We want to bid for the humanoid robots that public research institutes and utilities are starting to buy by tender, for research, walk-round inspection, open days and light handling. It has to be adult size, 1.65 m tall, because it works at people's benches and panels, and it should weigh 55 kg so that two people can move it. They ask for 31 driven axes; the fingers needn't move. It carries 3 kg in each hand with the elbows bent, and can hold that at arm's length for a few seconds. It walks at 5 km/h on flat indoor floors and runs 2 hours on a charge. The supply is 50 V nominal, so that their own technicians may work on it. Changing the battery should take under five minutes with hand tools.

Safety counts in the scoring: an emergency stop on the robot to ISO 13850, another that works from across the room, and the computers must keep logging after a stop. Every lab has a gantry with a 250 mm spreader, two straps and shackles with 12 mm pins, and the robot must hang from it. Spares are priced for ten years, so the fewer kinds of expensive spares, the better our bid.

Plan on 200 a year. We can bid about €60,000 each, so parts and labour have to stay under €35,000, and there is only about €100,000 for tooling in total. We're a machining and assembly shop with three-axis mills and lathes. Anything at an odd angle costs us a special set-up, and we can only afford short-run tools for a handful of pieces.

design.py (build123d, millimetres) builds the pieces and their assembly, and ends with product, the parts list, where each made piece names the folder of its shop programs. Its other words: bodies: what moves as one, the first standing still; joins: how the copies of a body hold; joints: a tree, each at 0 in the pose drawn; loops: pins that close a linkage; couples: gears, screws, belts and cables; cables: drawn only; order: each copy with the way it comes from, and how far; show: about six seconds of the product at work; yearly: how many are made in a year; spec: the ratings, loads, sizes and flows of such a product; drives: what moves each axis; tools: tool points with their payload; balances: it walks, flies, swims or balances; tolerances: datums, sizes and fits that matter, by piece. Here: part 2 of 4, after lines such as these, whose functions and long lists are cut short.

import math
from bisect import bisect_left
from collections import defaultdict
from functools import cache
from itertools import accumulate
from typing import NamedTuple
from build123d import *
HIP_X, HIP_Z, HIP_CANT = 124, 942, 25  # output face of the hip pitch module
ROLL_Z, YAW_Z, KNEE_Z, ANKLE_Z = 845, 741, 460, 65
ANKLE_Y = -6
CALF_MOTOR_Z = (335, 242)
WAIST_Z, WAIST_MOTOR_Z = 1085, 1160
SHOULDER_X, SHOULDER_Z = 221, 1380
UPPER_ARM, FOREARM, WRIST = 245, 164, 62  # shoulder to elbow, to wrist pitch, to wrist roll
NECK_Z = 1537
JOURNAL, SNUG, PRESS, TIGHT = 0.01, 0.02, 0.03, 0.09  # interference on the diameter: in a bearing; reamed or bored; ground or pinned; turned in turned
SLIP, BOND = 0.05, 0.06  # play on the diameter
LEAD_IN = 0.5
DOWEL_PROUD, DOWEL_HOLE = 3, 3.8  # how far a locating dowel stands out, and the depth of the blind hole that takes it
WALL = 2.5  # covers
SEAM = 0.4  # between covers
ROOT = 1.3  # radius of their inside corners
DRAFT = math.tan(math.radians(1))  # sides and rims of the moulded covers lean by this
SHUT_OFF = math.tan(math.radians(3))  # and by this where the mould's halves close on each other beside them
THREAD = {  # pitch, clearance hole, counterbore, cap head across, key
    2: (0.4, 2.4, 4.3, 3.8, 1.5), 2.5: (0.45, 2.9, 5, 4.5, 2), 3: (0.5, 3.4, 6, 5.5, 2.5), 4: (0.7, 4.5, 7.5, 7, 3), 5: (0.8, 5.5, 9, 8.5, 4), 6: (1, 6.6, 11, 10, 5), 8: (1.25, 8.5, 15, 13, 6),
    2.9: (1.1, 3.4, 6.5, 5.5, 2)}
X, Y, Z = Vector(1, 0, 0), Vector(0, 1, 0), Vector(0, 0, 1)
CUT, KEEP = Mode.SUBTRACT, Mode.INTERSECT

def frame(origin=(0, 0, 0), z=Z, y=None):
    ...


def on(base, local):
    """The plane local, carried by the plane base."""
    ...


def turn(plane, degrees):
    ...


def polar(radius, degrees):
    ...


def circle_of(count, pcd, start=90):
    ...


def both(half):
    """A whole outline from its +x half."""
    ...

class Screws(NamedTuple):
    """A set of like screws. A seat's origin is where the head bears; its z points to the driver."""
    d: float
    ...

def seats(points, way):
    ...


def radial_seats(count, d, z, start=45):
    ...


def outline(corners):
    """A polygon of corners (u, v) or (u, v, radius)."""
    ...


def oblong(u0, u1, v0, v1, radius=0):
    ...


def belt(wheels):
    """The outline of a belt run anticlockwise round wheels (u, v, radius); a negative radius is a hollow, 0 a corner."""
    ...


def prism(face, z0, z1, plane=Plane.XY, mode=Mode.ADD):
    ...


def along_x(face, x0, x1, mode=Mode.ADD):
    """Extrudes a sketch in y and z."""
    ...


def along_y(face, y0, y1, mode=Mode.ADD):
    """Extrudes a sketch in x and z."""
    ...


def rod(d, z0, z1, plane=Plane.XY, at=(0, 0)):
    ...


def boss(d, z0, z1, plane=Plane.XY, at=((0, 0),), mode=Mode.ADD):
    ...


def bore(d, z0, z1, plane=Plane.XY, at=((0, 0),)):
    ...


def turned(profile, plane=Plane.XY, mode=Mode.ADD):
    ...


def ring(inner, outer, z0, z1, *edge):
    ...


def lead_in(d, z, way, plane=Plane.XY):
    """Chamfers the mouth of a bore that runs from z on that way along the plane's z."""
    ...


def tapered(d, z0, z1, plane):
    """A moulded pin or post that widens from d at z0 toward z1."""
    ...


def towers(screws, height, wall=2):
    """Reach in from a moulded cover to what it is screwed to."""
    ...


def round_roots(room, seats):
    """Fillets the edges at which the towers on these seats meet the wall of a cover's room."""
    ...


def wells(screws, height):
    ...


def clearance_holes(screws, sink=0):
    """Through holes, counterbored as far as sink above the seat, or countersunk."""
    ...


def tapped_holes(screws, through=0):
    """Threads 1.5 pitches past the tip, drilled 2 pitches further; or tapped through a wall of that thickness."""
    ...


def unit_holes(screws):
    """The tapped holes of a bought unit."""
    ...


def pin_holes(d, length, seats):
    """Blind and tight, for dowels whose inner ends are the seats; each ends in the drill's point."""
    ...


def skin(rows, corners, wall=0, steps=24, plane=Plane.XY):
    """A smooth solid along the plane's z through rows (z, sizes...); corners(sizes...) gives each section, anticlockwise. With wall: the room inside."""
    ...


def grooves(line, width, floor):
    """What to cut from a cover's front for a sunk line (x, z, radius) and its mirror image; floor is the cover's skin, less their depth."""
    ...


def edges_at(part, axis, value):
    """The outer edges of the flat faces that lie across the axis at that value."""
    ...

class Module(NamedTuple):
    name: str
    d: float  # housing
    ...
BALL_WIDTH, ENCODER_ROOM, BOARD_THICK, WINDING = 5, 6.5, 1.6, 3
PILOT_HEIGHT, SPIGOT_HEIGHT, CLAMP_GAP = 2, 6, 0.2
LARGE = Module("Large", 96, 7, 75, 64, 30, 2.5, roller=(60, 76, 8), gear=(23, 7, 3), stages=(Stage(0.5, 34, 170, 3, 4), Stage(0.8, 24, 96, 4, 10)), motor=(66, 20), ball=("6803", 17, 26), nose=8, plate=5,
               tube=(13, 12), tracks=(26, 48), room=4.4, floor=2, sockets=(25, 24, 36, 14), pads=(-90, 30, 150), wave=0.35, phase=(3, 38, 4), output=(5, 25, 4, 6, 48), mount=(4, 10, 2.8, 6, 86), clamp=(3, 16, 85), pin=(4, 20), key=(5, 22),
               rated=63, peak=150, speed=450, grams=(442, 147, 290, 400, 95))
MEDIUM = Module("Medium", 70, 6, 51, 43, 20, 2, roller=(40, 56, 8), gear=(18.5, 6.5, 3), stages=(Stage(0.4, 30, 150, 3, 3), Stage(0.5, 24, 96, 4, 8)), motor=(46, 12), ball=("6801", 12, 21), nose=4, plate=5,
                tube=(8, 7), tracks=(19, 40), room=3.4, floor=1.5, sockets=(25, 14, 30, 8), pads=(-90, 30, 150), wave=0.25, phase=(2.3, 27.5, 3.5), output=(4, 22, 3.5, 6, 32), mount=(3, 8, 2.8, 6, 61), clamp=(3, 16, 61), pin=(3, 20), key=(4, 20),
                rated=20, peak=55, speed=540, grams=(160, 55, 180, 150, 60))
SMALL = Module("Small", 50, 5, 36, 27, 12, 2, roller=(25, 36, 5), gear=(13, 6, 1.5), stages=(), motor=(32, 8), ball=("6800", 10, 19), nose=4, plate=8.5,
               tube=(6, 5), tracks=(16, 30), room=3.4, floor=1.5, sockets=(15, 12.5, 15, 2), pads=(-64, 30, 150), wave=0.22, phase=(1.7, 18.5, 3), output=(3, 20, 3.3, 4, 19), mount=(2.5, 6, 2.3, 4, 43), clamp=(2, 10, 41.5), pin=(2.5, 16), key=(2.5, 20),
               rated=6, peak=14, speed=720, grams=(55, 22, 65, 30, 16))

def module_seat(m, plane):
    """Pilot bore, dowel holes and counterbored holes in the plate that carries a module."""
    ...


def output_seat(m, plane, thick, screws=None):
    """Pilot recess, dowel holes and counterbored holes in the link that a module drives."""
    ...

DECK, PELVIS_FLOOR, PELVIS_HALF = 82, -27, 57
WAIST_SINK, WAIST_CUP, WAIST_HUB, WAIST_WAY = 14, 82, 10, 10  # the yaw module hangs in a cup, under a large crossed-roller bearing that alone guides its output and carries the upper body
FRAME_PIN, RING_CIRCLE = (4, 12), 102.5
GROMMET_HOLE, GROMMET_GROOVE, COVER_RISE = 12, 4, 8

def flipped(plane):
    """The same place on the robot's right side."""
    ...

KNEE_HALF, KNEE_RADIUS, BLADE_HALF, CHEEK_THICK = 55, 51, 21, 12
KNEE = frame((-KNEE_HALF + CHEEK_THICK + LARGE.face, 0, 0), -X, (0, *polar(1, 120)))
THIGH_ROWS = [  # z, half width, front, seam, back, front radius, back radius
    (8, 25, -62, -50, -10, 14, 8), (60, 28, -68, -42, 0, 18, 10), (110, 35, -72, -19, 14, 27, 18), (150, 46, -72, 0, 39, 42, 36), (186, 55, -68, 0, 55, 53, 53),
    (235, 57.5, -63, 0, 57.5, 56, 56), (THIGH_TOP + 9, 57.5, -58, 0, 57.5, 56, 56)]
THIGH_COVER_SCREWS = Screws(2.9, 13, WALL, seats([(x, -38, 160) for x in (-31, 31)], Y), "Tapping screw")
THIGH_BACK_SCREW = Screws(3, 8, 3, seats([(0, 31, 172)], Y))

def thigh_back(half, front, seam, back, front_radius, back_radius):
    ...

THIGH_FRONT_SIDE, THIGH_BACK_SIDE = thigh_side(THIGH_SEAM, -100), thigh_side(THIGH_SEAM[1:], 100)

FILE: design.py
@cache
def make_thigh_back_cover():
    with BuildPart() as room:
        add(skin(THIGH_ROWS, thigh_back, WALL))
        add(towers(THIGH_BACK_SCREW, 40) + towers(THIGH_COVER_SCREWS, 100), mode=CUT)
        round_roots(room, THIGH_BACK_SCREW.seats + THIGH_COVER_SCREWS.seats)
    with BuildPart() as kept:
        along_x(THIGH_BACK_SIDE, -70, 70)
        add(towers(THIGH_COVER_SCREWS, 100))
    with BuildPart() as cover:
        add(skin(THIGH_ROWS, thigh_back))
        add(kept.part, mode=KEEP)
        add(room.part, mode=CUT)
        wells(THIGH_COVER_SCREWS, 100)
        wells(THIGH_BACK_SCREW, 40)
    return cover.part


# ---- Shin: origin on the knee axis ----
SHIN_FRONT, SHIN_BACK, SHIN_HALF, SHIN_TOP, TAB_BOTTOM, TAB_X, TUBE_HALF, CALF_FACE = -36, 12.5, 43, -55, -82, 27, 15, -58.5
UPPER, LOWER = (z - KNEE_Z for z in CALF_MOTOR_Z)
CALF_MID = (UPPER + LOWER) / 2
CALF = [frame((0, SHIN_BACK - MEDIUM.seat, z), Y, notch) for z, notch in ((UPPER, -Z), (LOWER, Z))]
ANKLE = Vector(0, ANKLE_Y, ANKLE_Z - KNEE_Z)
PIN, BUSH, BUSH_LENGTH, EAR_GAP, EAR_RADIUS, CROTCH, LUG_GAP, LUG_RADIUS = 10, 12, 8, 13.5, 12, 30, 18.5, 11  # the universal joints of ankles and waist
BUSH_FLANGE, PIN_SPIGOT, ROLL_PIN_HALF = 1, 8, 25
SHIN_EAR_RADIUS = 10  # with the toe up and the foot rolled, the rods' lock nuts pass behind these ears
EAR_HALF, LUG_HALF = EAR_GAP + BUSH_LENGTH, LUG_GAP + BUSH_LENGTH
TAB_Z, TAB_PIN = -72, (6, 20)  # two dowels in each tab carry the knee's torque
TAB_SCREWS = Screws(5, 16, 5, seats([(TAB_X + 5, y, TAB_Z) for y in (-17.5, -5.5)], X))
TAB_PINS = seats([(TAB_X - TAB_PIN[1] / 2, y, TAB_Z) for y in (-28.5, 5.5)], X)
SHIN_COVER_SCREWS = Screws(3, 25, 19, seats([(x, SHIN_FRONT - 19, z) for x, z in both([(0, UPPER + 42), (16, -64), (38.5, UPPER - 12), (35, CALF_MID), (0, CALF_MID), (38.5, LOWER + 12), (0, LOWER - 42)])], -Y))
KNEE_GROOVE, KNEE_COIL, GROOVE_DEPTH = [(0, 0, 21), (-38, -34, 5)], 51, 9  # the cable makes a loose turn in it
KNEE_CAP = frame((KNEE_HALF, 0, 0), X, (0, -KNEE_GROOVE[1][0], -KNEE_GROOVE[1][1]))
KNEE_CAP_SCREWS = Screws(3, 16, GROOVE_DEPTH + 1.4, seats([(x, 0, 1.4) for x in (-16, 16)], Z), "Sunk screw")


def shin_cheek(inner):
    """A disc on the knee axis, cranked in to a tab on the shin's +x side."""
    with BuildPart() as cheek:
        along_x(belt([(0, 0, KNEE_RADIUS - 1), (SHIN_FRONT - 19.5, -48, -20), (SHIN_FRONT + 6.5, TAB_BOTTOM + 6, 6), (SHIN_BACK - 6, TAB_BOTTOM + 6, 6)]), TAB_X, KNEE_HALF)
        chamfer(edges_at(cheek, Axis.X, KNEE_HALF), 4)
        along_y(outline([(inner, 60), (inner, SHIN_TOP + 2), (TAB_X, SHIN_TOP + 2), (TAB_X, TAB_BOTTOM), (TAB_X + 10.5, TAB_BOTTOM), (TAB_X + 10.5, -63), (KNEE_HALF - 9, -63), (KNEE_HALF + 1, -53), (KNEE_HALF + 1, 60)]), -60, 60, KEEP)
        clearance_holes(TAB_SCREWS, 20)
        add([rod(TAB_PIN[0] + SNUG, 0, 40, s) for s in TAB_PINS], mode=CUT)
    return cheek.part


@cache
def make_knee_drive_cheek_right():
    with BuildPart() as cheek:
        add(shin_cheek(KNEE_HALF - CHEEK_THICK))
        output_seat(LARGE, flipped(frame(KNEE.origin, -X, Z)), CHEEK_THICK)
        pin_holes(4, 10, [frame((KNEE_HALF - 8, 0, 0), (0, *polar(1, 166))).offset(KNEE_RADIUS - 10)])  # for the gauge that sets the knee's zero
    return cheek.part


@cache
def make_knee_idle_cheek_left():
    with BuildPart() as cheek:
        add(shin_cheek(KNEE.origin.X - LARGE.back + 1))
        bore(LARGE.ball_seat, LARGE.back - SPIGOT_HEIGHT, LARGE.back, KNEE)
        lead_in(LARGE.ball_seat, LARGE.back - 1, -1, KNEE)
        bore(LARGE.ball[2] - 3, LARGE.back - 20, LARGE.back, KNEE)
        along_x(belt(KNEE_GROOVE), KNEE_HALF - GROOVE_DEPTH, KNEE_HALF, CUT)  # cable way
        bore(KNEE_COIL, -GROOVE_DEPTH, 0, KNEE_CAP)
        tapped_holes(KNEE_CAP_SCREWS.moved(KNEE_CAP), 8)
    return cheek.part


@cache
def make_knee_cap():
    with BuildPart() as cap:
        prism(belt([(0, 0, 27), (0, -38, 11)]), 0, 2)
        chamfer(edges_at(cap, Axis.Z, 2), 1.2)
        bore(40, 1.4, 2)
        ring(KNEE_COIL - 4, KNEE_COIL - 0.5, -1.5, 0)
        add([rod(7.4, -KNEE_CAP_SCREWS.grip, 0, s) for s in KNEE_CAP_SCREWS.seats])
        clearance_holes(KNEE_CAP_SCREWS)
    return cap.part


def calf_outline():
    return [(TUBE_HALF, LOWER - 52, 40), (SHIN_HALF, LOWER - 20, 40), (SHIN_HALF, TAB_BOTTOM - 14, 12), (SHIN_HALF - 5, TAB_BOTTOM)]


@cache
def make_shin():
    y, z = ANKLE.Y, ANKLE.Z
    with BuildPart() as shin:
        along_y(outline(both([(EAR_GAP, z + CROTCH, 6.5), (EAR_GAP, z - 15), (EAR_HALF, z - 15), (EAR_HALF, z + 34, 20), (TUBE_HALF, z + 50, 20), *calf_outline(), (TAB_X, TAB_BOTTOM), (TAB_X, SHIN_TOP)])), SHIN_FRONT, SHIN_BACK)
        chamfer(shin.edges().filter_by(Plane.XZ), 0.4)
        along_x(belt([(y, z, SHIN_EAR_RADIUS), (90, z + 60, -100), (SHIN_BACK - 20, LOWER - 44, 20), (SHIN_BACK, 0, 0), (SHIN_FRONT, 0, 0), (SHIN_FRONT + 50, z + 60, 50)]), -50, 50, KEEP)
        for x in (-TUBE_HALF - 1, TUBE_HALF + 1):  # facets on the front edges
            add(Solid.extrude_taper(Plane.XZ.offset(-SHIN_FRONT - 7) * oblong(x - 0.6, x + 0.6, z + 62, LOWER - 68, 0.6), -8 * Y, -45), mode=CUT)
        for calf in CALF:
            bore(MEDIUM.d + 1, -60, 0, calf)
            module_seat(MEDIUM, calf)
        for side in (-1, 1):  # a cable way on each side of a rib
            along_y(oblong(side * 4, side * 27, LOWER, UPPER), SHIN_FRONT, SHIN_BACK - MEDIUM.seat, CUT)
        along_y(oblong(-8.5, 8.5, z + 42, LOWER - 50, 8.5), SHIN_FRONT + 11, SHIN_BACK, CUT)
        bore(BUSH, -EAR_HALF, EAR_HALF, frame(ANKLE, X))
        tapped_holes(TAB_SCREWS._replace(seats=TAB_SCREWS.seats + [flipped(s) for s in TAB_SCREWS.seats]))
        add([rod(TAB_PIN[0] - SNUG, -0.2, TAB_PIN[1], s) for s in TAB_PINS + [flipped(s) for s in TAB_PINS]], mode=CUT)
        tapped_holes(SHIN_COVER_SCREWS)
    return shin.part


def shin_cover_body(wall):
    """Its outside, or with a wall the room inside."""
    plan = [(TUBE_HALF + 2 - wall / 2, LOWER - 50 + wall, 14 - wall), (SHIN_HALF - wall, LOWER - 20 + wall / 2, 40 - wall), (SHIN_HALF - wall, TAB_BOTTOM - 14, 12),
            (SHIN_HALF - 6.5 - wall, TAB_BOTTOM + 2, 12), (SHIN_HALF - 6.5 - wall, SHIN_TOP - wall, 8 - wall)]
    with BuildPart() as body:
        extrude(Plane.XZ.offset(-SHIN_FRONT) * outline(both(plan)), SHIN_FRONT - CALF_FACE - wall, dir=-Y, taper=1)
        chamfer(edges_at(body, Axis.Y, CALF_FACE + wall), 4 - 0.6 * wall)
        if wall:  # inside corners
            fillet([e for e in body.edges().filter_by(Plane.XZ) if e.center().Y < SHIN_FRONT - 1], wall)
        for z in (UPPER, LOWER):
            cap = [(0, -3, 0), (69 - wall, -3, 0), (69 - wall, 0.5 - wall, 0), (58 - wall, 4.5 - wall, wall), (26 + wall, 4.5 - wall, wall), (24 + wall, 3.7 - wall, 0), (0, 3.7 - wall, 0)]
            revolve(on(frame((0, CALF_FACE, z), -Y), Plane.XZ) * outline([(d / 2, *corner) for d, *corner in cap]), Axis((0, 0, z), Y))
    return body.part


SHIN_CABLE_ENTRIES = [outline([(x - 5.5, SHIN_FRONT), (x - 4.5, SHIN_FRONT - 13, 3), (x + 4.5, SHIN_FRONT - 13, 3), (x + 5.5, SHIN_FRONT)]) for x in (-26, 26)]


@cache
def make_shin_cover():
    with BuildPart() as room:
        add(shin_cover_body(2))
        add([tapered(7, -SHIN_COVER_SCREWS.grip, 9, s) for s in SHIN_COVER_SCREWS.seats] + [tapered(9.4, -2, 9, s) for s in SHIN_COVER_SCREWS.seats], mode=CUT)
    with BuildPart() as cover:
        add(shin_cover_body(0))
        add(room.part, mode=CUT)
        for entry in SHIN_CABLE_ENTRIES:
            prism(entry, SHIN_TOP - 4, SHIN_TOP + 1, mode=CUT)
        along_y(oblong(-SHIN_HALF, SHIN_HALF, CALF_MID - 0.5, CALF_MID + 0.5), CALF_FACE - 1, CALF_FACE + 0.5, CUT)  # seam
        wells(SHIN_COVER_SCREWS, 12)
    return cover.part


# ---- Cranks, rods and universal joints ----
ANKLE_CRANK, ANKLE_CRANK_RISE, CRANK_THICK, ANKLE_BALL = 38, 6, 8, 20.5  # the last is the ball's centre over the module's flange; behind the shin
HEEL_LEVER, HEEL_ROD_X, CROSS_SHAFT = 40, 26, 14
BALL, BALL_HALF, ROD_D, ROD_END_SHANK, ROD_END_THREAD = 18, 8, 8, 32, 20  # thread starts 20 from the ball's centre
PIN_SCREW = Screws(8, 25, 2 * BALL_HALF, [Plane.XY.offset(BALL_HALF)], "Button screw")  # about the ball's centre; it holds a ball against the end of a steel shaft
# A crank's ball sits on the plain shank of a steel pin, between its nut and a hard seat. Seat and head spread the nut's 20 kN on the crank at under 150 MPa
CRANK_TIP, CRANK_GRIP, CRANK_PIN, PIN_HEAD, BALL_SEAT = 13, 5, 12, (18, 2), (20, 3)
PIN_THREAD, NUT_HEIGHT = (5, 16), 6.8  # from the ball's centre, as are the next two
SEAT_Z = -BALL_HALF - BALL_SEAT[1]
HEAD_Z = SEAT_Z - CRANK_GRIP
BALL_SEAT_PROFILE = [(PIN_SCREW.d + 0.2, SEAT_Z, 0.6), (BALL_SEAT[0], SEAT_Z, 0.2), (BALL_SEAT[0], SEAT_Z + 1), (BALL_SEAT[0] - 2, SEAT_Z + 1), (14, -BALL_HALF), (PIN_SCREW.d + 0.2, -BALL_HALF)]


def rod_length(z):
    """Between the ball centres of an ankle rod, from the motor at that height."""
    x, rise = polar(ANKLE_CRANK, ANKLE_CRANK_RISE)
    return math.hypot(x - HEEL_ROD_X, z + rise - ANKLE.Z)


def crank(thick, ball):
    """ball: the plane of its rod end's ball, whose z points to the nut."""
    with BuildPart() as arm:
        prism(belt([(0, 0, 22), (0, ball.origin.Y, CRANK_TIP)]), 0, thick)
        boss(BALL_SEAT[0] + 2, HEAD_Z, SEAT_Z, ball)
        output_seat(MEDIUM, Plane.XY.offset(-MEDIUM.face), thick)
        bore(CRANK_PIN, HEAD_Z, SEAT_Z, ball)
        bore(BALL_SEAT[0] + 0.5, SEAT_Z, 0, ball)
        bore(PIN_HEAD[0] + 0.5, HEAD_Z - thick, HEAD_Z, ball)
        lead_in(CRANK_PIN, HEAD_Z, 1, ball)
    return arm.part


@cache
def make_ankle_crank():
    return crank(CRANK_THICK, Plane((0, ANKLE_CRANK, ANKLE_BALL)))


def crank_pin_profile(spare=0):
    """Origin in the ball's centre. It is pressed in from behind, and its step ends short of the seat."""
    (head, thick), fit, step, end = PIN_HEAD, CRANK_PIN + PRESS + spare, SEAT_Z - 0.3, PIN_THREAD[1]
    return [(0, HEAD_Z - thick), (head, HEAD_Z - thick, 0.3), (head, HEAD_Z), (fit, HEAD_Z), (fit, step, LEAD_IN), (PIN_SCREW.d, step, LEAD_IN), (PIN_SCREW.d, end, 0.8), (0, end)]


@cache
def make_crank_pin():
    with BuildPart() as pin:
        turned(crank_pin_profile())
    return pin.part


@cache
def make_ball_seat():
    with BuildPart() as seat:
        turned(BALL_SEAT_PROFILE)
    return seat.part


def push_rod(centres):
    with BuildPart() as bar:
        turned([(0, ROD_END_THREAD), (ROD_D, ROD_END_THREAD, LEAD_IN), (ROD_D, centres - ROD_END_THREAD, LEAD_IN), (0, centres - ROD_END_THREAD)])
    return bar.part


@cache
def make_long_ankle_rod():
    return push_rod(rod_length(UPPER))


@cache
def make_short_ankle_rod():
    return push_rod(rod_length(LOWER))


@cache
def make_rod_end():
    """The ball's axis is z; the shank points to +y."""
    with BuildPart() as eye:
        boss(26, -3.5, 3.5)
        turned([(0, 9), (6, 9), (12.5, 16), (12.5, ROD_END_SHANK), (0, ROD_END_SHANK)], frame(z=Y))
        add(Solid.make_sphere(BALL / 2 + 0.05), mode=CUT)
        bore(ROD_D, ROD_END_THREAD - 3, ROD_END_SHANK, frame(z=Y))
    return eye.part


@cache
def make_rod_end_ball():
    with BuildPart() as ball:
        Sphere(BALL / 2)
        boss(BALL + 2, -7.3, 7.3, mode=KEEP)
        boss(10.5, -BALL_HALF, BALL_HALF)
        bore(8.05, -BALL_HALF, BALL_HALF)
    return ball.part


def nut(height):
    with BuildPart() as hexagon:
        prism(outline(circle_of(6, 15, 0)), 0, height)
        bore(ROD_D, 0, height)
    return hexagon.part


def make_lock_nut():
    return nut(4)


def make_pin_nut():
    return nut(NUT_HEIGHT)


def cross_shaft_profile(half, seat, spare=0):
    """Its collar stops on the block, whose half width is seat."""
    d = CROSS_SHAFT + PRESS + spare
    return [(0, -half), (d, -half, LEAD_IN), (d, seat), (CROSS_SHAFT + 3, seat), (CROSS_SHAFT + 3, seat + 1.5), (d, seat + 1.5), (d, half, LEAD_IN), (0, half)]


def cross_shaft(half, seat):
    with BuildPart() as shaft:
        turned(cross_shaft_profile(half, seat))
        for way in (Z, -Z):
            tapped_holes(PIN_SCREW.moved(frame(way * (half + BALL_HALF), way)))
    return shaft.part


@cache
def make_heel_shaft():
    return cross_shaft(HEEL_ROD_X - BALL_HALF, LUG_RADIUS)


CROSS_HALF = tuple(gap - BUSH_FLANGE - SLIP for gap in (EAR_GAP, LUG_GAP))
PITCH_SCREW = Screws(4, 20, EAR_HALF - PIN / 2, [Plane.XY.offset(EAR_HALF)], "Button screw")  # through a pitch pin into the roll pin: it holds both
PULL_THREAD = (5, 8)


@cache
def make_cross():
    x, y = CROSS_HALF
    with BuildPart() as cross:
        prism(outline(both([(8, -y), (x, -9), (x, 9), (8, y)])), -8, 8)
        for d, half, plane in ((PIN, y, Plane.XZ), (PIN_SPIGOT, x, Plane.YZ)):
            bore(d, -half, half, plane)
            for way in (1, -1):
                lead_in(d, way * half, -way, plane)
    return cross.part


def roll_pin_profile(spare=0):
    return [(0, -ROLL_PIN_HALF), (PIN - SNUG + spare, -ROLL_PIN_HALF, 1), (PIN - SNUG + spare, ROLL_PIN_HALF, LEAD_IN), (0, ROLL_PIN_HALF)]


@cache
def make_roll_pin():
    """A slip fit; a screw in its end turns it and draws it out."""
    with BuildPart() as pin:
        turned(roll_pin_profile())
        bore(PITCH_SCREW.d, -PIN, PIN, Plane.YZ)
        tapped_holes(Screws(*PULL_THREAD, 0, [Plane.XY.offset(ROLL_PIN_HALF)]))
    return pin.part


def pitch_pin_profile(spare=0):
    """Origin in the cross's centre. Its shoulder is drawn against the cross."""
    hole, journal, spigot, head = THREAD[PITCH_SCREW.d][1], PIN - SNUG + spare, PIN_SPIGOT - SNUG + spare, EAR_HALF + 0.2
    return [(hole, PIN / 2 + 0.3), (spigot, PIN / 2 + 0.3, LEAD_IN), (spigot, CROSS_HALF[0]), (journal, CROSS_HALF[0], 0.2), (journal, head), (PIN + 5, head), (PIN + 5, head + 2, LEAD_IN),
            (8, head + 2), (8, EAR_HALF), (hole, EAR_HALF)]


@cache
def make_pitch_pin():
    with BuildPart() as pin:
        turned(pitch_pin_profile())
    return pin.part


@cache
def make_bush():
    """Origin under its flange, which takes the thrust."""
    with BuildPart() as bush:
        turned([(PIN + SNUG, -BUSH_FLANGE, 0.3), (18, -BUSH_FLANGE), (18, 0), (BUSH, 0), (BUSH, BUSH_LENGTH, 0.4), (PIN + SNUG, BUSH_LENGTH, 0.3)])
    return bush.part


# ---- Foot: origin at the ankle's centre ----
SOLE, FOOT_PLATE = 5, 6
FOOT_FLOOR = SOLE + FOOT_PLATE - ANKLE_Z
FOOT_SCREWS = Screws(5, 16, FOOT_PLATE, seats([(x, y, FOOT_FLOOR - FOOT_PLATE) for x in (-19, 19) for y in (-18, 34)], -Z), "Sunk screw")
SHOE_ROWS = [  # z, toe, half width at the toe, at the ball, at the heel, heel
    (SOLE - ANKLE_Z, -150, 33, 47, 38, 67), (-47, -146, 32, 46, 37.5, 66), (-37, -130, 30, 43, 36.5, 64.5), (-24, -98, 27, 38, 35, 62), (-8, -58, 22, 32, 33, 58)]
WELT, TONGUE = 1.2, (17, -116)  # how far the band round the foot and the tongue stand out; the tongue's half width and tip
# With the toe up and the foot rolled, the shin's fork dips into the shoe's opening and into a flute in the side of the front lug
SHOE_OPENING = outline(both([(21, -47, 4), (26, -27, 20), (26, 30, 4)]))
LUG_FLUTE_D, LUG_FLUTE_DEPTH, LUG_FLUTE_Z = 20, 1.5, -11
SHOE_SIDE = outline([(-200, -70), (100, -70), (100, -18), (-12, -18, 20), (-32, -8.5, 10), (-200, -8.5)])


def shoe_section(toe, toe_half, ball_half, heel_half, heel):
    return both([(toe_half, toe, toe_half - 3), (ball_half, toe * 0.5, -toe * 0.3), (heel_half, heel, heel_half - 6)])


def foot_outline(inset, row=0):
    _, toe, toe_half, ball_half, heel_half, heel = SHOE_ROWS[row]
    return outline(shoe_section(toe + inset, toe_half - inset, ball_half - inset, heel_half - inset, heel - inset))


@cache
def make_ankle_block():  # inside the shoe
    with BuildPart() as block:
        along_x(outline([(-LUG_HALF, FOOT_FLOOR), (44, FOOT_FLOOR), (44, -26, 20), (HEEL_LEVER + 11, -8, 8), (HEEL_LEVER + 11, LUG_RADIUS, 11), (LUG_GAP, LUG_RADIUS), (LUG_GAP, -22, 6.5), (-LUG_GAP, -22, 6.5),
                         (-LUG_GAP, LUG_RADIUS), (-LUG_HALF, LUG_RADIUS)]), -25, 25)
        along_y(outline(both([(25, FOOT_FLOOR), (25, FOOT_FLOOR + 12), (LUG_RADIUS, FOOT_FLOOR + 12, 6.5), (LUG_RADIUS, LUG_RADIUS, 6)])), -60, 60, KEEP)
        bore(LUG_FLUTE_D, 0, LUG_HALF, Plane.XZ, both([(LUG_RADIUS - LUG_FLUTE_DEPTH + LUG_FLUTE_D / 2, LUG_FLUTE_Z)]))
        bore(BUSH, -LUG_HALF - 2.5, LUG_HALF, Plane.XZ)
        bore(CROSS_SHAFT, -20, 20, Plane.YZ, [(HEEL_LEVER, 0)])
        lead_in(CROSS_SHAFT, LUG_RADIUS, -1, frame((0, HEEL_LEVER, 0), X))
        tapped_holes(FOOT_SCREWS, 12)
    return block.part


@cache
def make_foot_plate():
    with BuildPart() as plate:
        prism(foot_outline(4), FOOT_FLOOR - FOOT_PLATE, FOOT_FLOOR)
        clearance_holes(FOOT_SCREWS)
        bore(26, -ANKLE_Z, 0, at=[(0, -60), (0, -108)])
    return plate.part


@cache
def make_sole():
    with BuildPart() as sole:
        prism(foot_outline(-WELT), -ANKLE_Z, SOLE - ANKLE_Z)
        add([rod(12, 0, SOLE, s) for s in FOOT_SCREWS.seats], mode=CUT)  # plate, sole and shoe come off as one
    return sole.part


@cache
def make_shoe():
    with BuildPart() as room:
        add(skin(SHOE_ROWS, shoe_section, WALL, 16))
        prism(oblong(-60, 60, -200, 0), -11, 0, mode=CUT)
    with BuildPart() as tongue:
        add(skin(SHOE_ROWS, shoe_section, -WELT, 16))
        prism(oblong(-TONGUE[0], TONGUE[0], TONGUE[1], 0, 10), SHOE_ROWS[1][0], 0, mode=KEEP)
    with BuildPart() as shoe:
        add(skin(SHOE_ROWS, shoe_section, 0, 16))
        add(tongue.part)
        loft([Plane.XY.offset(SHOE_ROWS[row][0]) * foot_outline(-WELT, row) for row in (0, 1)])
        along_x(SHOE_SIDE, -60, 60, KEEP)
        add(room.part, mode=CUT)
        prism(SHOE_OPENING, -20, 0, mode=CUT)
    return shoe.part


# ---- Waist: origin at the centre of its cross ----
WAIST_FLOOR = HIP_Z + DECK + MEDIUM.face - WAIST_Z
WAIST_OUTPUT = frame((0, 0, WAIST_FLOOR - MEDIUM.face - WAIST_SINK + WAIST_HUB), Z, X)  # the hub stands in for the module's flange
WAIST_SCREWS = MEDIUM.output_screws._replace(length=35, grip=MEDIUM.output[2] + 3).moved(WAIST_OUTPUT.offset(3))
WAIST_BLOCK = 25  # half width at the bar
WAIST_BAR, WAIST_CRANK, WAIST_CRANK_DROP = (-70, -19), 52, 4  # y and z of the rods' lower ends; the short cranks gain 1.3
WAIST_PLATE_X, PLATE_THICK, WAIST_RISE = 62, 10, WAIST_MOTOR_Z - WAIST_Z
WAIST_MOTOR = frame((WAIST_PLATE_X + PLATE_THICK - MEDIUM.seat, 0, WAIST_RISE), X, Z)
WAIST_ROD_X = WAIST_MOTOR.origin.X + MEDIUM.face - BALL_HALF
WAIST_CRANK_PLANE = frame(WAIST_MOTOR.origin, X, (0, *polar(1, 180 + WAIST_CRANK_DROP)))
WAIST_PIN = frame(WAIST_CRANK_PLANE.from_local_coords((0, WAIST_CRANK, MEDIUM.face - BALL_HALF)), -X)
WAIST_ROD = WAIST_PIN.origin - Vector(WAIST_ROD_X, *WAIST_BAR)
WAIST_CRANK_SWING = (-43, 37)  # from level, at the ends of the pitch
WAIST_YOKE_Z = (28, 38)
WAIST_YOKE_SCREWS = Screws(5, 16, 4.8, seats([(WAIST_PLATE_X + 4.8, y, sum(WAIST_YOKE_Z) / 2) for y in (-12, 0, 12)], X))


def both_sides(screws):
    return screws._replace(seats=screws.seats + [flipped(s) for s in screws.seats])


@cache
def make_waist_base():
    y, z = WAIST_BAR
    with BuildPart() as base:
        prism(outline(both([(WAIST_BLOCK, y - 11), (WAIST_BLOCK, -43, 4), (LUG_RADIUS, -35, 6.5), (LUG_RADIUS, -LUG_GAP)])), WAIST_FLOOR, z + 11)
        along_x(outline([(-44, WAIST_FLOOR), (0, WAIST_FLOOR), (0, z + 11), (y - 11, z + 11, 11), (y - 11, z - 6, 11)]), -30, 30, KEEP)
        prism(belt([(0, 0, 42), (-31.5, -43, -6.5), (-WAIST_BLOCK, -44, 0), (WAIST_BLOCK, -44, 0), (31.5, -43, -6.5)]), WAIST_FLOOR, WAIST_FLOOR + 9)
        lug = outline(both([(LUG_RADIUS, WAIST_FLOOR), (LUG_RADIUS, LUG_RADIUS, 6)]))
        along_y(lug, -LUG_HALF, -LUG_GAP)
        along_y(lug, LUG_GAP, LUG_HALF)
        prism(oblong(-LUG_RADIUS, LUG_RADIUS, LUG_GAP, 36), WAIST_FLOOR, z + 11)
        for side in (-1, 1):  # pockets between three ribs, under the bar
            prism(oblong(side * 4, side * 18, y + 2, -47, 6.5), WAIST_FLOOR, z - 13, mode=CUT)
        bore(BUSH, -LUG_HALF, LUG_HALF, Plane.XZ)
        bore(CROSS_SHAFT, -30, 30, Plane.YZ, [WAIST_BAR])
        lead_in(CROSS_SHAFT, WAIST_BLOCK, -1, frame((0, y, z), X))
        boss(LARGE.flange, MEDIUM.face, MEDIUM.face + WAIST_SINK - WAIST_HUB, WAIST_OUTPUT)  # clamps the bearing's inner ring
        output_seat(MEDIUM, WAIST_OUTPUT, 9, WAIST_SCREWS)
        bore(WAIST_WAY, WAIST_FLOOR - WAIST_SINK, WAIST_FLOOR + 9)
    return base.part


@cache
def make_waist_bar():
    return cross_shaft(WAIST_ROD_X - BALL_HALF, WAIST_BLOCK)


@cache
def make_waist_yoke():
    low, top = WAIST_YOKE_Z
    with BuildPart() as yoke:
        along_y(outline(both([(EAR_GAP, low, 4.5), (EAR_GAP, -15), (EAR_HALF, -15), (EAR_HALF, 15, 6.5), (42, low, 10), (WAIST_PLATE_X, low), (WAIST_PLATE_X, top)])), -19, 19)
        along_x(belt([(0, 0, EAR_RADIUS), (19, low, 0), (19, top, 0), (-19, top, 0), (-19, low, 0)]), -70, 70, KEEP)
        bore(BUSH, -EAR_HALF, EAR_HALF, Plane.YZ)
        tapped_holes(both_sides(WAIST_YOKE_SCREWS))
    return yoke.part


@cache
def make_waist_crank():
    return crank(PLATE_THICK, frame((0, WAIST_CRANK, -BALL_HALF), -Z))


@cache
def make_waist_rod():
    return push_rod(WAIST_ROD.length)


# ---- Torso
FRAME_HALF, FRAME_SHEET, SHOULDER_PLATE_X = 42, 4, 143
FRAME_FACE = FRAME_HALF + FRAME_SHEET
SHOULDER_PITCH = frame((SHOULDER_PLATE_X + PLATE_THICK - MEDIUM.seat, 0, 0), X, Z)
NECK_FLOOR = 60
FRAME_EDGES = {  # of the cross plates, on the left: x and z of their screws, and of the dowel that locates each
    "waist": ([(WAIST_PLATE_X + 5, -168), (WAIST_PLATE_X + 5, -148)], (WAIST_PLATE_X + 5, -158)),
    "shoulder": ([(SHOULDER_PLATE_X + 5, -29), (SHOULDER_PLATE_X + 5, 29)], (SHOULDER_PLATE_X + 5, 20)),
    "neck": ([(30, NECK_FLOOR - 5)], (0, NECK_FLOOR - 5))}
EDGE_SCREWS = {name: Screws(4, 12, FRAME_SHEET, seats([(x, -FRAME_FACE, z) for x, z in both(places)], -Y)) for name, (places, _) in FRAME_EDGES.items()}
FRAME_SCREWS = EDGE_SCREWS["neck"]._replace(seats=[seat for screws in EDGE_SCREWS.values() for seat in screws.seats])
BACK_SCREWS = FRAME_SCREWS.moved(turn(Plane.XY, 180))
HOIST_EYE, HOIST_HOLE = (124, 56), 14  # two ears on the back plate, outboard of the turning head, take the shackles of the gantry's straps, which hang plumb from a 250 mm spreader
BATTERY_HALF, BATTERY_Z, BATTERY_FRONT, BAY_FLANGE, BAY_POST = 62, (-122, -26), -35, 3, 50
BATTERY_BACK = FRAME_FACE + BAY_FLANGE + BAY_POST
BATTERY_MID = sum(BATTERY_Z) / 2
BAY_SCREWS = Screws(3, 8, BAY_FLANGE, seats([(x, FRAME_FACE + BAY_FLANGE, BATTERY_MID + z) for x in (-36, 36) for z in (-57, 57)], Y))
RAIL_X, RAIL_THICK, RAIL_HALF, RAIL_HORN, LID_EAR = 72, 10, 42, 113, 24  # the rails hold the pack, and their horns take a fall on the back
RAIL_SCREWS = Screws(4, 12, FRAME_SHEET, seats([(x, FRAME_HALF, BATTERY_MID + z) for x in (-RAIL_X, RAIL_X) for z in (-34, 34)], -Y))
BATTERY_SCREWS = Screws(4, 10, 3, seats([(x, BATTERY_BACK + 3, BATTERY_MID + z) for x in (-RAIL_X, RAIL_X) for z in (-15, 15)], Y))
CONTACTOR, CONTACTOR_AT = (36, 36, 44), (92, -75)  # x, y and z; x and z of its middle
TERMINALS, TERMINAL_FUSE = (-33, -15), (16, 8, 7)  # y of a contactor's two terminal bars; length, width and height of a fuse's body
TERMINAL_SCREWS = Screws(4, 8, 1, seats([(0, y, CONTACTOR[2] / 2 + 1) for y in TERMINALS], Z))
CONTACTOR_SCREWS = Screws(4, 10, FRAME_SHEET, seats([(d, -FRAME_FACE, d) for d in (-9, 9)], -Y))
SIDE_UNIT, SIDE_UNIT_AT = (44, 18, 28), (119, -63)  # the brake resistor on the left, the radio stop on the right
SIDE_UNIT_SCREWS = Screws(3, 8, FRAME_SHEET, seats([(x, FRAME_FACE, z) for x, z in ((-16, -8), (3, 9))], Y))
SOCKET_SCREWS = Screws(3, 8, FRAME_SHEET, seats([(x, -FRAME_FACE, -27) for x in (-14, 14)], -Y))
POWER_BOARD, POWER_POST = (156, 58), 10
POWER_PLANE, POWER_HOLES = frame((0, FRAME_HALF - POWER_POST, 17), -Y), [(x, y) for x in (-74, 74) for y in (-25, 25)]

POWER_SOCKETS = {  # x and y on the board
    "battery": (0, -21), "left leg": (64, -20), "right leg": (-64, -20), "left arm": (64, 11), "right arm": (-64, 11), "waist": (-64, -4), "neck": (64, -4), "perception computer": (44, 23), "motion computer": (-44, 23),
    "CAN": (-24, 23), "left fan": (60, 23), "right fan": (-60, 23), "light bar": (30, 23), "stop button": (30, 8),
    "battery sense": (-32, -3), "first contactor": (18, -3), "second contactor": (-24, -13), "radio stop": (-23, -23), "brake resistor": (26, -22), "thermostat": (30, -3)}
POWER_POSTS = Screws(3, 6, 0, seats([(*p, -POWER_POST) for p in POWER_HOLES], Z)).moved(POWER_PLANE)
POWER_SCREWS = Screws(3, 6, BOARD_THICK, [s.offset(POWER_POST + BOARD_THICK) for s in POWER_POSTS.seats])
COMPUTERS = {"Perception computer": (103, 80, 36, -76), "Motion computer": (90, 50, 26, -146)}  # width, height, depth, z
COMPUTER_SCREWS = {name: Screws(3, 8, FRAME_SHEET, seats([(x, -FRAME_HALF, z + x / 3) for x in (-36, 36)], Y)) for name, (*_, z) in COMPUTERS.items()}
FAN, FAN_AT = 40, (112, -28)
LEG_WAY, COMPUTER_WAY = (87, -64), (60, -20)  # x and z of the holes for their cables
FAN_SCREWS = Screws(3, 14, 10, seats([(s * FAN_AT[0] + d, -FRAME_FACE - 10, FAN_AT[1] + d) for s in (-1, 1) for d in (-16, 16)], -Y))
CAMERA, CAMERA_HOLES, CAMERA_Z, CAMERA_SPACER = (90, 25), 45, -9, 32
SPACER_TUBE = (8, 4)
CAMERA_SCREWS = Screws(3, 40, FRAME_SHEET + CAMERA_SPACER, seats([(x, -FRAME_HALF, CAMERA_Z) for x in (-CAMERA_HOLES / 2, CAMERA_HOLES / 2)], Y))
FLANK_SCREW = (111, -113)
CHEST_SCREWS = Screws(4, 8, 3, seats([(x, -FRAME_FACE - 3, z) for x, z in both([(79, CAMERA_Z), (79, -103), FLANK_SCREW])], -Y))
BACK_SHELL_SCREWS = Screws(4, 8, 3, seats([(x, FRAME_FACE + 3, z) for x, z in both([(96, 14), (60, -138)])], Y))
COLLAR_SCREWS = Screws(3, 20, 14, seats([(x, -22, NECK_FLOOR + 14) for x in (-40, 40)], Z))
STOP_BUTTON = frame((58, 98, 12), Y)
TORSO_ROWS = [  # z; x and y of the front corner; x, front and back of the side
    (-232, 65, -97, 88, -72, 64, 66, 86), (-190, 77, -103, 103, -66, 68, 78, 96), (-128, 94, -107, 116, -62, 68, 88, 100), (-86, 103, -108, 145, -58, 60, 94, 101), (-48, 112, -108, 159, -76, 76, 98, 101),
    (0, 104, -106, 160, -84, 84, 96, 101), (35, 90, -95, 160, -75, 75, 84, 94), (62, 72, -73, 158, -52, 52, 70, 74), (76, 60, -56, 130, -35, 35, 58, 56), (86, 44, -43, 72, -26, 26, 44, 43)]
COLLAR_HALF, COLLAR_BOTTOM, LIGHT_Z, SHOULDER_OPENING, SIDE_CROWN = 53, 21.5, 37, 106, 3
TORSO_HEM = -234  # z at the seam, from which the lower edge rises to front and back
SHOULDER_BEZEL = (118, 162)  # diameter, x of its face
FLANK_SEAM = [(70, -212), (86, -160, 80), (101, -117, 80), (119, -80, 40), (146, -59)]


def recessed_seat(plane):
    """A medium module let into a plate."""
    bore(MEDIUM.d + 0.5, -10, 0, plane)
    module_seat(MEDIUM, plane)


def edge_pins(name):
    """The dowels in a cross plate's front and back edge; the origins are their inner ends."""
    x, z = FRAME_EDGES[name][1]
    return [frame((x, way * (FRAME_HALF + DOWEL_PROUD - FRAME_PIN[1]), z), way * Y) for way in (-1, 1)]


def edge_holes(name, plane=Plane.XY):
    for screws in (FRAME_SCREWS, BACK_SCREWS):
        tapped_holes(screws.moved(plane))
    pin_holes(*FRAME_PIN, [on(plane, seat) for seat in edge_pins(name)])


def frame_pin_holes():
    bore(FRAME_PIN[0] + SNUG, -FRAME_FACE, FRAME_FACE, Plane.XZ, both([place for _, place in FRAME_EDGES.values()]))


@cache
def make_waist_plate():
    """Hollowed where the rod end swings to, on both edges, as it serves left or right."""
    low, high = ((*polar(WAIST_CRANK + 1, angle), -14.5) for angle in WAIST_CRANK_SWING)
    side = [(16, -47, 3), low, (0, 0, 38), high, (FRAME_HALF, 47, 0), (FRAME_HALF, 80, 0)]
    with BuildPart() as plate:
        along_x(belt([*side, *((-y, z, r) for y, z, r in reversed(side))]), WAIST_PLATE_X, WAIST_PLATE_X + PLATE_THICK)
        axis = Plane((0, 0, -WAIST_RISE))
        recessed_seat(on(axis, WAIST_MOTOR))
        along_x(oblong(-22, 22, 48, 72, 6.5), 0, 100, CUT)
        clearance_holes(WAIST_YOKE_SCREWS.moved(axis), 6)
        edge_holes("waist", Plane((0, 0, SHOULDER_Z - WAIST_MOTOR_Z)))
    return plate.part


@cache
def make_shoulder_plate():
    with BuildPart() as plate:
        along_x(oblong(-FRAME_HALF, FRAME_HALF, -39, 39, 3), SHOULDER_PLATE_X, SHOULDER_PLATE_X + PLATE_THICK)
        recessed_seat(SHOULDER_PITCH)
        edge_holes("shoulder")
    return plate.part


NECK_OUTPUT = frame((0, 0, NECK_FLOOR + SMALL.face), -Z, X)


@cache
def make_neck_plate():
    with BuildPart() as plate:
        prism(oblong(-46, 46, -FRAME_HALF, FRAME_HALF, 4), NECK_FLOOR - PLATE_THICK, NECK_FLOOR)
        output_seat(SMALL, NECK_OUTPUT, PLATE_THICK)
        bore(7, 0, NECK_FLOOR)
        edge_holes("neck")
        tapped_holes(COLLAR_SCREWS, PLATE_THICK)
    return plate.part


def frame_outline():
    right = SHOULDER_PLATE_X + PLATE_THICK + 1
    return outline(both([(76, -174, 5), (92, -118, 20), (right, -42, 8), (right, 38, 6), (50, NECK_FLOOR, 20)]))


def unit_plane(at, side):
    return Plane((side * at[0], 0, at[1]))


def side_unit_screws(side):
    return SIDE_UNIT_SCREWS._replace(seats=[s if side > 0 else flipped(s) for s in SIDE_UNIT_SCREWS.seats])


@cache
def make_front_plate():
    with BuildPart() as plate:
        along_y(frame_outline(), -FRAME_FACE, -FRAME_HALF)
        for side in (-1, 1):
            along_y(belt([(side * FLANK_SCREW[0], FLANK_SCREW[1], 6), (side * 85, -105, 14)]), -FRAME_FACE, -FRAME_HALF)
        frame_pin_holes()
        bore(FAN - 3, 0, 50, Plane.XZ, both([FAN_AT]))
        bore(GROMMET_HOLE, 0, 50, Plane.XZ, both([COMPUTER_WAY]))
        for window in (oblong(-24, 24, -104, -48, 6), oblong(-24, 24, -162, -130, 6), oblong(-70, 70, 6, 40, 8), *(outline([(s * 86, 4, 5), (s * 134, 4, 5), (s * 134, 28, 5), (s * 86, 38, 5)]) for s in (-1, 1))):
            along_y(window, -50, 0, CUT)
        for screws in (FRAME_SCREWS, SOCKET_SCREWS, CAMERA_SCREWS, *COMPUTER_SCREWS.values(), *(CONTACTOR_SCREWS.moved(unit_plane(CONTACTOR_AT, side)) for side in (-1, 1))):
            clearance_holes(screws)
        tapped_holes(FAN_SCREWS, FRAME_SHEET)
        tapped_holes(CHEST_SCREWS, FRAME_SHEET)
    return plate.part


def bay_outline(grow):
    """Its lower corners are rounder, so that the battery goes in one way only."""
    return outline(both([(BATTERY_HALF + grow, BATTERY_Z[0] - grow, 15 + grow), (BATTERY_HALF + grow, BATTERY_Z[1] + grow, 6 + grow)]))


@cache
def make_back_plate():
    with BuildPart() as plate:
        along_y(frame_outline(), FRAME_HALF, FRAME_FACE)
        for x, z in both([HOIST_EYE]):
            along_y(belt([(x, z, 13), (x, z - 22, 20)]), FRAME_HALF, FRAME_FACE)
        bore(HOIST_HOLE, -50, 0, Plane.XZ, both([HOIST_EYE]))
        for window in (bay_outline(WALL + 2 + ROOT), oblong(-66, 66, -6, 40, 8), oblong(-48, 48, -166, -138, 8)):
            along_y(window, 0, 50, CUT)
        bore(FAN - 3, -50, 0, Plane.XZ, both([FAN_AT]))
        bore(GROMMET_HOLE, -50, 0, Plane.XZ, both([LEG_WAY]))
        frame_pin_holes()
        for screws in (BACK_SCREWS, RAIL_SCREWS, *(side_unit_screws(side).moved(unit_plane(SIDE_UNIT_AT, side)) for side in (-1, 1))):
            clearance_holes(screws)
        for screws in (BAY_SCREWS, POWER_POSTS, BACK_SHELL_SCREWS):
            tapped_holes(screws, FRAME_SHEET)
    return plate.part


def bay_tube(grow):
    front, back = BATTERY_FRONT + 1, FRAME_FACE + BAY_FLANGE
    return Solid.make_loft([(Plane.XZ.offset(-y) * bay_outline(0.3 + grow + DRAFT * (y - front))).outer_wire() for y in (front, back)], ruled=True)


BAY_TAB = 62


@cache
def make_battery_bay():
    with BuildPart() as bay:
        add(bay_tube(WALL))
        along_y(oblong(-42, 42, BATTERY_MID - BAY_TAB, BATTERY_MID + BAY_TAB, 5), FRAME_FACE, FRAME_FACE + BAY_FLANGE)
        fillet([e for e in edges_at(bay, Axis.Y, FRAME_FACE) if abs(e.center().X) < 1 and abs(e.center().Z - BATTERY_MID) < BAY_TAB - 1], ROOT)
        add(bay_tube(0), mode=CUT)
        clearance_holes(BAY_SCREWS)
    return bay.part


@cache
def make_battery_rail():
    """Origin in its middle plane, at the height of the pack's middle."""
    side = [(FRAME_FACE, RAIL_HALF), (RAIL_HORN, RAIL_HALF, 6), (RAIL_HORN, LID_EAR + 1, 6), (BATTERY_BACK, LID_EAR + 1, 4.5)]
    here = Plane((-RAIL_X, 0, -BATTERY_MID))
    with BuildPart() as rail:
        along_x(outline([*((y, -z, *r) for y, z, *r in reversed(side)), *side][::-1]), -RAIL_THICK / 2, RAIL_THICK / 2)
        along_x(outline([(FRAME_FACE + 7, -24, 6), (BATTERY_BACK - 14, -33, 6), (BATTERY_BACK - 14, 33, 6), (FRAME_FACE + 7, 24, 6)]), -RAIL_THICK, RAIL_THICK, CUT)
        tapped_holes(RAIL_SCREWS.moved(here))
        tapped_holes(BATTERY_SCREWS.moved(here))
    return rail.part


@cache
def make_contactor():
    """Its two main terminals are bars across its top, each with a tapped hole for a thin lead; coil and mirror contact are behind."""
    wide, deep, high = CONTACTOR
    with BuildPart() as case:
        prism(oblong(-wide / 2, wide / 2, -FRAME_HALF, deep - FRAME_HALF, 2), -high / 2, high / 2)
        unit_holes(CONTACTOR_SCREWS)
        unit_holes(TERMINAL_SCREWS)
    return case.part


@cache
def make_terminal_fuse():
    """Origin under its ring terminal. The thin lead starts behind the fuse."""
    length, wide, high = TERMINAL_FUSE
    with BuildPart() as fuse:
        prism(belt([(0, 0, wide / 2), (8, -wide / 2, 0), (8, wide / 2, 0)]), 0, TERMINAL_SCREWS.grip)
        along_x(oblong(-wide / 2, wide / 2, 0, high, 1.5), 6, 6 + length)
        bore(4.3, 0, high)
    return fuse.part


def side_unit(side):
    wide, deep, high = SIDE_UNIT
    with BuildPart() as case:
        along_y(oblong(-wide / 2, wide / 2, -high / 2, high / 2, 2), FRAME_HALF - deep, FRAME_HALF)
        unit_holes(side_unit_screws(side))
    return case.part


def make_brake_resistor():
    return side_unit(1)


def make_radio_stop():
    return side_unit(-1)


def standoff(screws, height):
    """Hexagonal, with a stud below and a tapped hole above."""
    with BuildPart() as post:
        prism(outline(circle_of(6, THREAD[screws.d][3] / math.cos(math.pi / 6))), 0, height)
        boss(screws.d, -screws.length, 0)
        bore(screws.d, height - 7, height)
    return post.part


def make_board_standoff():
    return standoff(POWER_POSTS, POWER_POST)


@cache
def make_battery():
    with BuildPart() as battery:
        along_y(bay_outline(0), BATTERY_FRONT, BATTERY_BACK)
        add(bay_tube(-0.2))  # it has the bay's taper, and beds in it all along
        along_y(bay_outline(3), BATTERY_BACK, BATTERY_BACK + 8)
        along_y(oblong(-77, 77, BATTERY_MID - LID_EAR + 4, BATTERY_MID + LID_EAR - 4, 4), BATTERY_BACK, BATTERY_BACK + 8)
        chamfer(edges_at(battery, Axis.Y, BATTERY_BACK + 8), 1)
        along_y(oblong(-42, 42, BATTERY_Z[1] - 34, BATTERY_Z[1] - 12, 9), BATTERY_BACK - 12, BATTERY_BACK + 8, CUT)  # grip
        bore(14, -1, 0, frame((0, BATTERY_BACK + 8, BATTERY_Z[0] + 22), Y))  # on/off key
        clearance_holes(BATTERY_SCREWS, 6)
    return battery.part


@cache
def make_battery_socket():
    with BuildPart() as socket:
        along_y(oblong(-20, 20, -48, -22, 2), -FRAME_HALF, BATTERY_FRONT)
        unit_holes(SOCKET_SCREWS)
    return socket.part


@cache
def make_power_board():
    with BuildPart() as board:
        prism(oblong(-POWER_BOARD[0] / 2, POWER_BOARD[0] / 2, -POWER_BOARD[1] / 2, POWER_BOARD[1] / 2), 0, BOARD_THICK)
        bore(3.2, 0, BOARD_THICK, at=POWER_HOLES)
    return board.part


def computer(name):
    width, height, depth, z = COMPUTERS[name]
    with BuildPart() as case:
        along_y(oblong(-width / 2, width / 2, z - height / 2, z + height / 2, 4), -FRAME_FACE - depth, -FRAME_FACE)
        for fin in range(-4, 5):
            along_y(oblong(9 * fin - 3, 9 * fin + 3, -250, 0), -FRAME_FACE - depth, -FRAME_FACE - depth + 9, CUT)
        unit_holes(COMPUTER_SCREWS[name])
    return case.part


def make_perception_computer():
    return computer("Perception computer")


def make_motion_computer():
    return computer("Motion computer")


@cache
def make_fan():
    with BuildPart() as fan:
        prism(oblong(-FAN / 2, FAN / 2, -FAN / 2, FAN / 2, 3), 0, 10)
        bore(FAN - 2, 0, 10)
        boss(20, 0, 9)
        for angle in (0, 60, 120):
            prism(oblong(-19.5, 19.5, -1, 1), 0, 2, turn(Plane.XY, angle))
        bore(3.4, 0, 10, at=[(x, y) for x in (-16, 16) for y in (-16, 16)])
    return fan.part


CAMERA_BACK = Screws(3, 4, 0, seats([(x, 0, 0) for x in (-CAMERA_HOLES / 2, CAMERA_HOLES / 2)], Y))


@cache
def make_depth_camera():
    """Origin in the middle of its back; it looks along -y."""
    width, height = CAMERA
    with BuildPart() as camera:
        along_y(oblong(-width / 2, width / 2, -height / 2, height / 2, 12), -height, 0)
        bore(9, height - 1, height, Plane.XZ, [(x, 0) for x in (-32, -17, 4, 32)])
        unit_holes(CAMERA_BACK)
    return camera.part


@cache
def make_camera_spacer():
    with BuildPart() as spacer:
        ring(*reversed(SPACER_TUBE), 0, CAMERA_SPACER)
    return spacer.part


@cache
def make_stop_button():
    with BuildPart() as button:
        turned([(0, 20), (24, 20, 2), (30, 16), (30, 12), (14, 11), (14, 5), (22, 5, 1), (22, 0), (16, 0), (16, -14), (15, -14), (15, -30), (0, -30)])
    return button.part


@cache
def make_stop_button_nut():
    with BuildPart() as nut:
        prism(outline(circle_of(6, 22)), -4, 0)
        bore(16, -4, 0)
    return nut.part


def torso_section(front_x, front_y, side_x, side_front, side_back, back_x, back_y):
    return both([(0, front_y - front_x / 22, 6 * front_x), (front_x, front_y, 22), (side_x - SIDE_CROWN, side_front, 16), (side_x, 0, 8), (side_x - SIDE_CROWN, side_back, 16), (back_x, back_y, 30)])


def torso_side(way, wall=0):
    """The front or the back half, seen from the side; the seam is y = 0."""
    low, top, far = TORSO_HEM, TORSO_ROWS[-1][0] - 1 - wall, 150
    return outline([(0, low), (way * far, low + far * SHUT_OFF), (way * far, top - far * DRAFT), (0, top)])


def side_openings():
    """For the shoulders, and arches for the waist cranks."""
    with BuildPart() as openings:
        for side in (-1, 1):
            boss(SHOULDER_OPENING, side * 120, side * 170, Plane.YZ)
            along_x(outline([(-112, -240), (52, -240), (44, -168, 24), (0, -165), (-14, -166, 30)]), *sorted((side * 60, side * 170)))
        prism(outline(both([(62, 60), (62 + 180 * SHUT_OFF, -120)])), -250, -150, mode=CUT)
        prism(oblong(-33, 33, -33, 33, 32.9), NECK_FLOOR, 100)
    return openings.part


def bezels(wall=0):
    """A raised rim round each shoulder's opening, crowned like the side. With wall: the room inside."""
    d, face = SHOULDER_BEZEL[0] - 2 * wall, SHOULDER_BEZEL[1] - wall
    with BuildPart() as rims:
        for side in (-1, 1):
            boss(d, side * (face - 12), side * face, Plane.YZ)
        prism(outline(both([(face - 2, -d / 2 - 1), (face - 0.1, 0), (face - 2, d / 2 + 1)])), -d, d, mode=KEEP)
        if wall == WALL:
            fillet([e for e in rims.edges().filter_by(GeomType.LINE, reverse=True) if abs(e.center().X) > face - 3], ROOT)
    return rims.part


def torso_half(way, posts, seats=()):
    """seats: of the towers that stand free of the side walls."""
    with BuildPart() as room:
        add(skin(TORSO_ROWS, torso_section, WALL, 22))
        add(bezels(WALL))
        along_x(torso_side(way, WALL), -200, 200, KEEP)
        add(posts, mode=CUT)
        if seats:
            round_roots(room, seats)
    with BuildPart() as shell:
        add(skin(TORSO_ROWS, torso_section, 0, 22))
        add(bezels())
        along_x(torso_side(way), -200, 200, KEEP)
        add(room.part, mode=CUT)
        add(side_openings(), mode=CUT)
    return shell.part


def collar_zone(grow):
    plan = lambda y: outline(both([(COLLAR_HALF - 4.5 + grow + SHUT_OFF * y, COLLAR_BOTTOM - grow - SHUT_OFF * y, 14), (COLLAR_HALF + 4.5 + grow + SHUT_OFF * y, 100)]))
    return Solid.make_loft([(Plane.XZ.offset(y) * plan(y)).outer_wire() for y in (0, 120)], ruled=True)


def scoop(wall):
    """The recess under the chest's camera."""
    return Solid.make_loft([(Plane.XY.offset(z) * outline(both([(half + 12 + wall, -118), (half + wall, y + wall)]))).outer_wire()
                            for z, half, y in ((-74, 26, -112.5), (CAMERA_Z - 4, 40, -105.5))], ruled=True)


VENTS = ([(116, -44), (138, -40), (135, -50), (114, -56)], [(108, -50), (109, -66), (96, -94), (100, -66)], [(126, -27), (133, -27), (133, -34), (126, -34)])


@cache
def make_chest_shell():
    with BuildPart() as chest:
        add(torso_half(-1, towers(CHEST_SCREWS, 70) + [scoop(WALL)], [s for s in CHEST_SCREWS.seats if abs(s.origin.X) < FLANK_SCREW[0]]))
        add([collar_zone(SEAM), scoop(0)], mode=CUT)
        add(grooves(FLANK_SEAM, 2, skin(TORSO_ROWS, torso_section, 0.7, 22)), mode=CUT)
        along_y(oblong(-44, 44, CAMERA_Z - 8, CAMERA_Z + 8, 7.5), -120, -90, CUT)
        for side in (-1, 1):
            for vent in VENTS:
                along_y(outline([(side * x, z, 0.6) for x, z in vent]), -120, -60, CUT)
        wells(CHEST_SCREWS, 70)
    return chest.part


def hoist_windows():
    with BuildPart(mode=Mode.PRIVATE) as windows:
        for x, z in both([HOIST_EYE]):
            along_y(oblong(x - 18, x + 18, z - 10, z + 35, 5), FRAME_HALF - 12, 120)
    return windows.part


@cache
def make_back_shell():
    with BuildPart() as back:
        add(torso_half(1, towers(BACK_SHELL_SCREWS, 70) + [tapered(38, -WALL, 10, STOP_BUTTON)], BACK_SHELL_SCREWS.seats))
        along_y(oblong(-78, 78, BATTERY_Z[0] - 4, BATTERY_Z[1] + 4, 9), 80, 120, CUT)
        add(hoist_windows(), mode=CUT)
        for z in (-156, -168, -180, -192):
            along_y(oblong(-45, 45, z - 2.5, z + 2.5, 2.4), 80, 120, CUT)
        add(tapered(33, 0, 10, STOP_BUTTON), mode=CUT)
        bore(16.3, -10, 0, STOP_BUTTON)
        wells(BACK_SHELL_SCREWS, 70)
    return back.part


LIGHT = oblong(-24, 24, LIGHT_Z - 2, LIGHT_Z + 2, 1.9)


@cache
def make_collar():
    with BuildPart() as collar:
        add(torso_half(-1, [rod(10, -COLLAR_SCREWS.grip, 20, s) for s in COLLAR_SCREWS.seats]))
        add(collar_zone(0), mode=KEEP)
        along_y(LIGHT, -120, -80, CUT)
        clearance_holes(COLLAR_SCREWS, 20)
    return collar.part


@cache
def make_light_bar():
    with BuildPart() as light:
        along_y(oblong(-23.95, 23.95, LIGHT_Z - 1.95, LIGHT_Z + 1.95, 1.9), -98.5, -90)
    return light.part


# ---- Forks and barrels of arms and neck: origin on the joint's axis, which is z
class Fork(NamedTuple):
    name: str
    m: Module  # the module that it straddles
    reach: float  # to the face of its base
    base: float
    radius: float
    half: float  # half width of the cheeks at the base
    disc: float

    drive = property(lambda f: (f.m.width / 2, f.m.width / 2 + f.m.output[2] + f.m.output[0] + 0.5))
    idle = property(lambda f: (-f.m.width / 2 - 7.5, -f.m.width / 2 - 1))
    module = property(lambda f: Plane.XY.offset(f.m.width / 2 - f.m.face))
    previous = property(lambda f: frame((0, f.reach + f.m.face, 0), -Y, X))
    port = property(lambda f: f.m.d * 0.7 - 3)  # the cable passes the idle cheek here
    idle_cap = property(lambda f: frame((0, 0, f.idle[0]), -Z, Y))
    drive_cap = property(lambda f: Plane.XY.offset(f.drive[1]))
    cap_screws = property(lambda f: Screws(3, 12, CAP_HEIGHT, seats([(s * (f.radius - 11.5), 0, CAP_HEIGHT) for s in (-1, 1)], Z), "Sunk screw"))

    @property
    def screws(f):
        length, x = (12, f.half - 12.5) if f.pins else (10, f.half - 7)
        return Screws(f.m.output[0], length, 2.4, seats([(side * x, f.reach - f.base / 2, f.idle[1] - 2.4) for side in (-1, 1)], -Z))

    @property
    def pins(f):
        """Two dowels beside the screws carry the idle cheek's share of the torque, in the medium size."""
        return seats([(side * (f.half - 5), f.reach - f.base / 2, f.idle[1] + FORK_PIN[1] - DOWEL_PROUD) for side in (-1, 1) if f.m is MEDIUM], -Z)

    def cheek(f):
        waist = [(f.half + 30, math.sqrt((f.radius + 30) ** 2 - (f.half + 30) ** 2) + 6, -30)] if f.reach > 100 else []
        side = [*waist, (f.half, f.reach - f.base, 0), (f.half, f.reach, 0)]
        return belt([(0, 0, f.radius), *both(side)])

    def plan(f, inset=0):
        top, bottom = f.drive[1], f.idle[0]
        return belt([(f.half, bottom, 0), (0, 0, f.disc / 2 - inset), (f.half, top, 0), (-f.half, top, 0), (0, 0, f.disc / 2 - inset), (-f.half, bottom, 0)])


class Barrel(NamedTuple):
    m: Module  # the module inside
    radius: float
    flat: float
    half: float
    sleeve_top: float
    sleeve: tuple  # the next module's sleeve: outside, inside, length to its seat
    following: Module
    flutes: int = 0  # in front, and as many behind

    seat = property(lambda b: frame((0, b.sleeve_top + b.sleeve[2], 0), Y, -Z))
    screws = property(lambda b: Screws(3, 8, (b.sleeve[0] - b.sleeve[1]) / 2, radial_seats(4, b.sleeve[0] - 0.4, 4 - b.sleeve[2]), "Sunk screw"))


UPPER_SLEEVE, FORE_SLEEVE, POST_DEPTH = (76, 70.4, 78), (62, 54, 59), 8
SHOULDER_BARREL = Barrel(MEDIUM, 39, 44, 35.5, 44, UPPER_SLEEVE, MEDIUM)
ELBOW_BARREL = Barrel(MEDIUM, 39, 42, 27.5, 52, FORE_SLEEVE, SMALL, 5)
NECK_BARREL = Barrel(SMALL, 28, 30, 27.5, NECK_Z - SHOULDER_Z - NECK_FLOOR - SMALL.face - FORE_SLEEVE[2], FORE_SLEEVE, SMALL)
SHOULDER_FORK = Fork("Shoulder", MEDIUM, SHOULDER_X - SHOULDER_PITCH.origin.X - MEDIUM.face, 12, 35, 26, 70)
ELBOW_FORK = Fork("Elbow", MEDIUM, UPPER_ARM - SHOULDER_BARREL.seat.origin.Y - MEDIUM.face, 12, 40, 17, 76)
WRIST_FORK = Fork("Wrist", SMALL, FOREARM - ELBOW_BARREL.seat.origin.Y - SMALL.face, 9, 25, 17, 62)
HAND_FORK = Fork("Hand", SMALL, 62, 9, 28, 18, 66)
FORKS = (SHOULDER_FORK, ELBOW_FORK, WRIST_FORK, HAND_FORK)
CAP_HEIGHT, CHEEK_BEVEL, FORK_PIN = 6, 3, (5, 12)
